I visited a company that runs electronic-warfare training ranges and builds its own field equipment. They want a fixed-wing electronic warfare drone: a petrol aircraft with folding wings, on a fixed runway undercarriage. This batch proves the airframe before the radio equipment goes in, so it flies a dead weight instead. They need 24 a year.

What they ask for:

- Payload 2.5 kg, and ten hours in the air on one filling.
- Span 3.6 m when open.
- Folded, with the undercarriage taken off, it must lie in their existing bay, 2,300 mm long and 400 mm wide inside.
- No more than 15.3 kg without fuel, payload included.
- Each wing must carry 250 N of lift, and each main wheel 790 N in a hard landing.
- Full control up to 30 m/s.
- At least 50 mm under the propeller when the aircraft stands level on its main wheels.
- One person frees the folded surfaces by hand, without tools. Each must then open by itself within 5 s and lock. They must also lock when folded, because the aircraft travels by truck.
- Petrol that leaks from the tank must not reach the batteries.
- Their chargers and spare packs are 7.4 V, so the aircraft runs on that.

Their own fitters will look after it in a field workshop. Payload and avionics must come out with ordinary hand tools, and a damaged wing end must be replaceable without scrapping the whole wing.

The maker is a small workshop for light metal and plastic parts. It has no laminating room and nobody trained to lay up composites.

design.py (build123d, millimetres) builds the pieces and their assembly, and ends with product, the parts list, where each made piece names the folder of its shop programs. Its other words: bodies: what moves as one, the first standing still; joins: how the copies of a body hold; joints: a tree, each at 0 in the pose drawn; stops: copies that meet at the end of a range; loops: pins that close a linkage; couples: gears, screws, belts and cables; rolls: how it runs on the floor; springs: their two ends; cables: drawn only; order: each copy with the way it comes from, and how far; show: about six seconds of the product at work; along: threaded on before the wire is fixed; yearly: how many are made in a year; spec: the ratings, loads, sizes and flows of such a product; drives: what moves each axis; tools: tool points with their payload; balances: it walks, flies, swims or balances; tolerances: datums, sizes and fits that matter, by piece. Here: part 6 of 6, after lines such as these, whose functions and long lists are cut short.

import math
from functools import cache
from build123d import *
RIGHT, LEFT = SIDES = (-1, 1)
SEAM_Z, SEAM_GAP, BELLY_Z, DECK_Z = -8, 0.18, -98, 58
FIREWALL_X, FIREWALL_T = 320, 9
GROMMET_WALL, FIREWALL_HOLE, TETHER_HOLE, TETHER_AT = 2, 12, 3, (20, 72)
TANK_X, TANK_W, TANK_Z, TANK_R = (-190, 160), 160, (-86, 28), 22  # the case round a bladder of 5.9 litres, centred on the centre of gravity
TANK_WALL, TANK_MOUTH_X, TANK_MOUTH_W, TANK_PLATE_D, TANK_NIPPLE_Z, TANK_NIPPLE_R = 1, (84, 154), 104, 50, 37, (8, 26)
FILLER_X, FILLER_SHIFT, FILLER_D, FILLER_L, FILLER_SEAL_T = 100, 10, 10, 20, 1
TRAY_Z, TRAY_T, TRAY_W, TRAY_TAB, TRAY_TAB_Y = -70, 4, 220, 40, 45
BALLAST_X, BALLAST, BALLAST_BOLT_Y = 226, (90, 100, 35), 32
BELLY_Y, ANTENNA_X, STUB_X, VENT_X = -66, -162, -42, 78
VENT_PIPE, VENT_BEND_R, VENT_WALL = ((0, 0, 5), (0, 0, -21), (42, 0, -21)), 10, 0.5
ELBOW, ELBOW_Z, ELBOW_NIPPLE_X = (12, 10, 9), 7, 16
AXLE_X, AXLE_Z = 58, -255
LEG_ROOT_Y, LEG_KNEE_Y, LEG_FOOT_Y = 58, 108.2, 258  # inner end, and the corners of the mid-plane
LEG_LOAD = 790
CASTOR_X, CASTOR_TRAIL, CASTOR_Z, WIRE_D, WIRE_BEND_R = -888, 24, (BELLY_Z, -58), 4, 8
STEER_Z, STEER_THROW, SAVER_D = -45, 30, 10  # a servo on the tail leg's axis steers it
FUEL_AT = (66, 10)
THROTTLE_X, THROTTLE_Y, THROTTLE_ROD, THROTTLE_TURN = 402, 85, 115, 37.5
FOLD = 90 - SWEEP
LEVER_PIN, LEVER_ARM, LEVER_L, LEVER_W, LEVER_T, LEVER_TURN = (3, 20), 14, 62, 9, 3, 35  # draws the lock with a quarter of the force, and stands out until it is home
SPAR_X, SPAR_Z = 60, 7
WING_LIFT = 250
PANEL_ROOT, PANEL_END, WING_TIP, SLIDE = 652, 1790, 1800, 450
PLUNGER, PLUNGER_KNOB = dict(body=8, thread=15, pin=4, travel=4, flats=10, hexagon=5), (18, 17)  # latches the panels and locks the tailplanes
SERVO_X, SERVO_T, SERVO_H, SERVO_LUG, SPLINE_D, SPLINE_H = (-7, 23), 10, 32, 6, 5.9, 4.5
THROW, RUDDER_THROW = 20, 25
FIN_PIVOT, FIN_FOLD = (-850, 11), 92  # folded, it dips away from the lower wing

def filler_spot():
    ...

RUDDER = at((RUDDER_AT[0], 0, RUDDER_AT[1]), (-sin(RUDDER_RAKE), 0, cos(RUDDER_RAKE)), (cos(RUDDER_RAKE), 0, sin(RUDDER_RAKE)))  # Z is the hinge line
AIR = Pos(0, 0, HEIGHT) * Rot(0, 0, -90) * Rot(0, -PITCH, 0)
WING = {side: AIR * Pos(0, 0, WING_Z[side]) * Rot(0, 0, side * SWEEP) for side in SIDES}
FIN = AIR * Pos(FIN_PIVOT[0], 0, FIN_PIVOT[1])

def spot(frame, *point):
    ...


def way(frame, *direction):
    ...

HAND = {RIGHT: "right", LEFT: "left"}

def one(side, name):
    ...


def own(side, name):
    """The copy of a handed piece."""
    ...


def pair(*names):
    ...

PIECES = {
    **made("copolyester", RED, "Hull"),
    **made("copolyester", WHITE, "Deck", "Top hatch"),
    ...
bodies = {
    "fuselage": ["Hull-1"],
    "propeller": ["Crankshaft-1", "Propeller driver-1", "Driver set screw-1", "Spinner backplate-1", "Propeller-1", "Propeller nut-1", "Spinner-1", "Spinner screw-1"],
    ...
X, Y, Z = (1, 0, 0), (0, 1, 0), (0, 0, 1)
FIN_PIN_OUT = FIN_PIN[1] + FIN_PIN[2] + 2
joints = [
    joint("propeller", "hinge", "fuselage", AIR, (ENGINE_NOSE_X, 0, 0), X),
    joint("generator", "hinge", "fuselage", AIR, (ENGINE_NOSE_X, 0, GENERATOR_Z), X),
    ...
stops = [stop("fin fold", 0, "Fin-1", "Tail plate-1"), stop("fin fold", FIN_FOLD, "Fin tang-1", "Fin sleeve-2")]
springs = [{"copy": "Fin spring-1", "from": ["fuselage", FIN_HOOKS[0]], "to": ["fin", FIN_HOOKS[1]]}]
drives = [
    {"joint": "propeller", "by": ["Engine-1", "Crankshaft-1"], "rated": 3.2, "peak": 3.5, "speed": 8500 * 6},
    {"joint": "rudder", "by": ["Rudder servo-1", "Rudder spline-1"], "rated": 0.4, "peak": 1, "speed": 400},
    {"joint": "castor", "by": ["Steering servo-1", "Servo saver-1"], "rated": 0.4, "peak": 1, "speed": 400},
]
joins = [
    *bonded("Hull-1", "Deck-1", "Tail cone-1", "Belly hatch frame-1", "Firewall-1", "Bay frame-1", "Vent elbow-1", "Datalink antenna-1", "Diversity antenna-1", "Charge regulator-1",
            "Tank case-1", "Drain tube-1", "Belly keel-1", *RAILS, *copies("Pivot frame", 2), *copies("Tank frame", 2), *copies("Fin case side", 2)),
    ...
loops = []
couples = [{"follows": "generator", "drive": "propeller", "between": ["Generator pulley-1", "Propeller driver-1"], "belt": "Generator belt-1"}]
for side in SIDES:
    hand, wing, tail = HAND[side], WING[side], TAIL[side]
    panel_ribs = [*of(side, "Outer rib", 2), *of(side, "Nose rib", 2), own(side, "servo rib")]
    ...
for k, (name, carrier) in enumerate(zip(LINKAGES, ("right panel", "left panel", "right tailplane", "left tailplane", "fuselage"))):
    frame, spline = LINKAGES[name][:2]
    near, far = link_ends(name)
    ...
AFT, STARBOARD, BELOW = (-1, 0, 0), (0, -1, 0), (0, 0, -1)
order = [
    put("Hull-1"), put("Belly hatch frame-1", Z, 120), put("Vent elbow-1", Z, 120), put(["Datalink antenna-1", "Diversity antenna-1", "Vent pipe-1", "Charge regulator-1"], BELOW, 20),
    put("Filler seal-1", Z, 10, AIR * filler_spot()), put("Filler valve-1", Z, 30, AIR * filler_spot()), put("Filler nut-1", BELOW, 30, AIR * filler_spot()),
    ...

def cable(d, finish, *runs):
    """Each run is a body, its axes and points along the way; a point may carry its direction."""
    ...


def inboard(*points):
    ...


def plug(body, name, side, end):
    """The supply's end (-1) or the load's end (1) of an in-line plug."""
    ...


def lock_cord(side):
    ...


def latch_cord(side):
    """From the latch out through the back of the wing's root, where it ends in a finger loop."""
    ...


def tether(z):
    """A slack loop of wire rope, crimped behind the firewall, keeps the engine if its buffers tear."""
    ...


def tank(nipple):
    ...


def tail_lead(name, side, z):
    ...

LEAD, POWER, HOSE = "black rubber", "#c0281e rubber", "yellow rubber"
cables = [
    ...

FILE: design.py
    cable(2.5, LEAD, plug("fuselage", "rudder", RIGHT, 1), inboard((-878, -11.5, 46), (-840, -10.5, 76, X), (-824, -10.5, 60, BELOW)),  # beside the fin, with a loop for the fold
          ("fin", FIN * RUDDER, (13, -SERVO_T / 2, 4 - SERVO_H, (0, 0.6, -0.8)))),
    cable(2.5, LEAD, inboard(*tail_lead("tail wheel", LEFT, 1), (-872, 24, 0), (-882, 22, 4), (CASTOR_X, SERVO_X[1] - 3, STEER_Z + SERVO_H, BELOW))),
    cable(5, HOSE, inboard(tank("feed"), (TANK_X[1], 0, TANK_NIPPLE_Z, X), (215, 56, 30), (290, 66, 13), (FIREWALL_X, *FUEL_AT, X), (377, *FUEL_AT, X))),
    cable(5, HOSE, inboard(tank("vent"), (122, -68, 34), (128, -87, 6), (136, -86, -30), (138, -86, -66), (118, -72, -89), (VENT_X + ELBOW_NIPPLE_X, BELLY_Y, BELLY_Z + ELBOW_Z, AFT))),
    cable(5, HOSE, inboard(tank("filler"), (118, 68, 34), (112, 87, 8), (104, 87, -22), (*spot(filler_spot(), 0, 0, FILLER_SEAL_T - FILLER_L), way(filler_spot(), *Z)))),
    *[tether(k * TETHER_AT[1] / 2) for k in (-1, 1)],
    *[cord(side) for side in SIDES for cord in (lock_cord, latch_cord)],
]


def both(name, value):
    return {f"{hand} {name}": value for hand in HAND.values()}


product = {
    "name": "Folding-wing petrol drone",
    "yearly": 24,
    "pieces": PIECES,
    "bodies": bodies,
    "joins": joins,
    "joints": joints,
    "stops": stops,
    "loops": loops,
    "springs": springs,
    "couples": couples,
    "rolls": {"along": [0, -1, 0], "wheels": [["right wheel", "Tyre-1"], ["left wheel", "Tyre-2"], ["tail wheel", "Tail tyre-1"]]},
    "drives": drives,
    "tools": [{"on": "Payload tray-1", "at": spot(AIR, BALLAST_X, 0, TRAY_Z + TRAY_T), "payload_kg": 2.5}],
    "balances": True,
    "tolerances": {"together": [["Fin cheek", "Fin tang"], *[["Tail plate", root] for root in pair("tailplane root")]]},
    "cables": cables,
    "order": order,
    "show": [
        {"move": {**both("latch", PLUNGER["travel"]), **both("tail lock", PLUNGER["travel"]), **both("lock lever", LEVER_TURN), "fin pin": FIN_PIN_OUT}, "seconds": 0.3},
        {"move": {**both("panel slide", SLIDE), "fin fold": FIN_FOLD, **both("tailplane fold", 90)}, "seconds": 0.8},
        {"move": both("wing fold", FOLD), "seconds": 1},
        {"move": both("wing fold", 0), "seconds": 1},
        {"move": {**both("panel slide", 0), "fin fold": 0, **both("tailplane fold", 0)}, "seconds": 0.8},
        {"move": {**both("latch", 0), **both("tail lock", 0), **both("lock lever", 0), "fin pin": 0, "propeller": 180}, "seconds": 0.3},
        {"move": {"propeller": 1080, "right aileron servo": THROW, "left aileron servo": -THROW, **both("elevator servo", THROW), "rudder": RUDDER_THROW, "castor": STEER_THROW, "throttle servo": -THROTTLE_TURN}, "seconds": 0.7, "steady": True},
        {"move": {"propeller": 2340, "right aileron servo": -THROW, "left aileron servo": THROW, **both("elevator servo", -THROW), "rudder": -RUDDER_THROW, "castor": 0, "throttle servo": THROTTLE_TURN, "roll": 150}, "seconds": 0.8, "steady": True},
        {"move": {"propeller": 3960, **both("aileron servo", 0), **both("elevator servo", 0), "rudder": 0, "roll": 600}, "seconds": 0.8, "steady": True},
    ],
    "spec": {"grams": 15300, "volts": 7.4, "size": [3600, None, None],
             "flows": [{"of": "air", "bar": 0, "bore": 1.5, "in": spot(AIR, VENT_X + VENT_PIPE[-1][0] - 2, BELLY_Y, BELLY_Z + VENT_PIPE[-1][2]),  # the tank's vent; its hoses are among the cables
                        "out": spot(AIR, VENT_X + ELBOW_NIPPLE_X - 2, BELLY_Y, BELLY_Z + ELBOW_Z)}],
             "loads": [{"on": one(side, "Outer spar"), "newtons": WING_LIFT, "way": way(WING[side], *Z), "at": spot(WING[side], SPAR_X, side * WING_TIP / 2, SPAR_Z)} for side in SIDES]
             + [{"on": own(side, "leg"), "newtons": LEG_LOAD, "way": [0, 0, 1], "at": spot(AIR, AXLE_X, side * LEG_FOOT_Y, AXLE_Z)} for side in SIDES]},
}
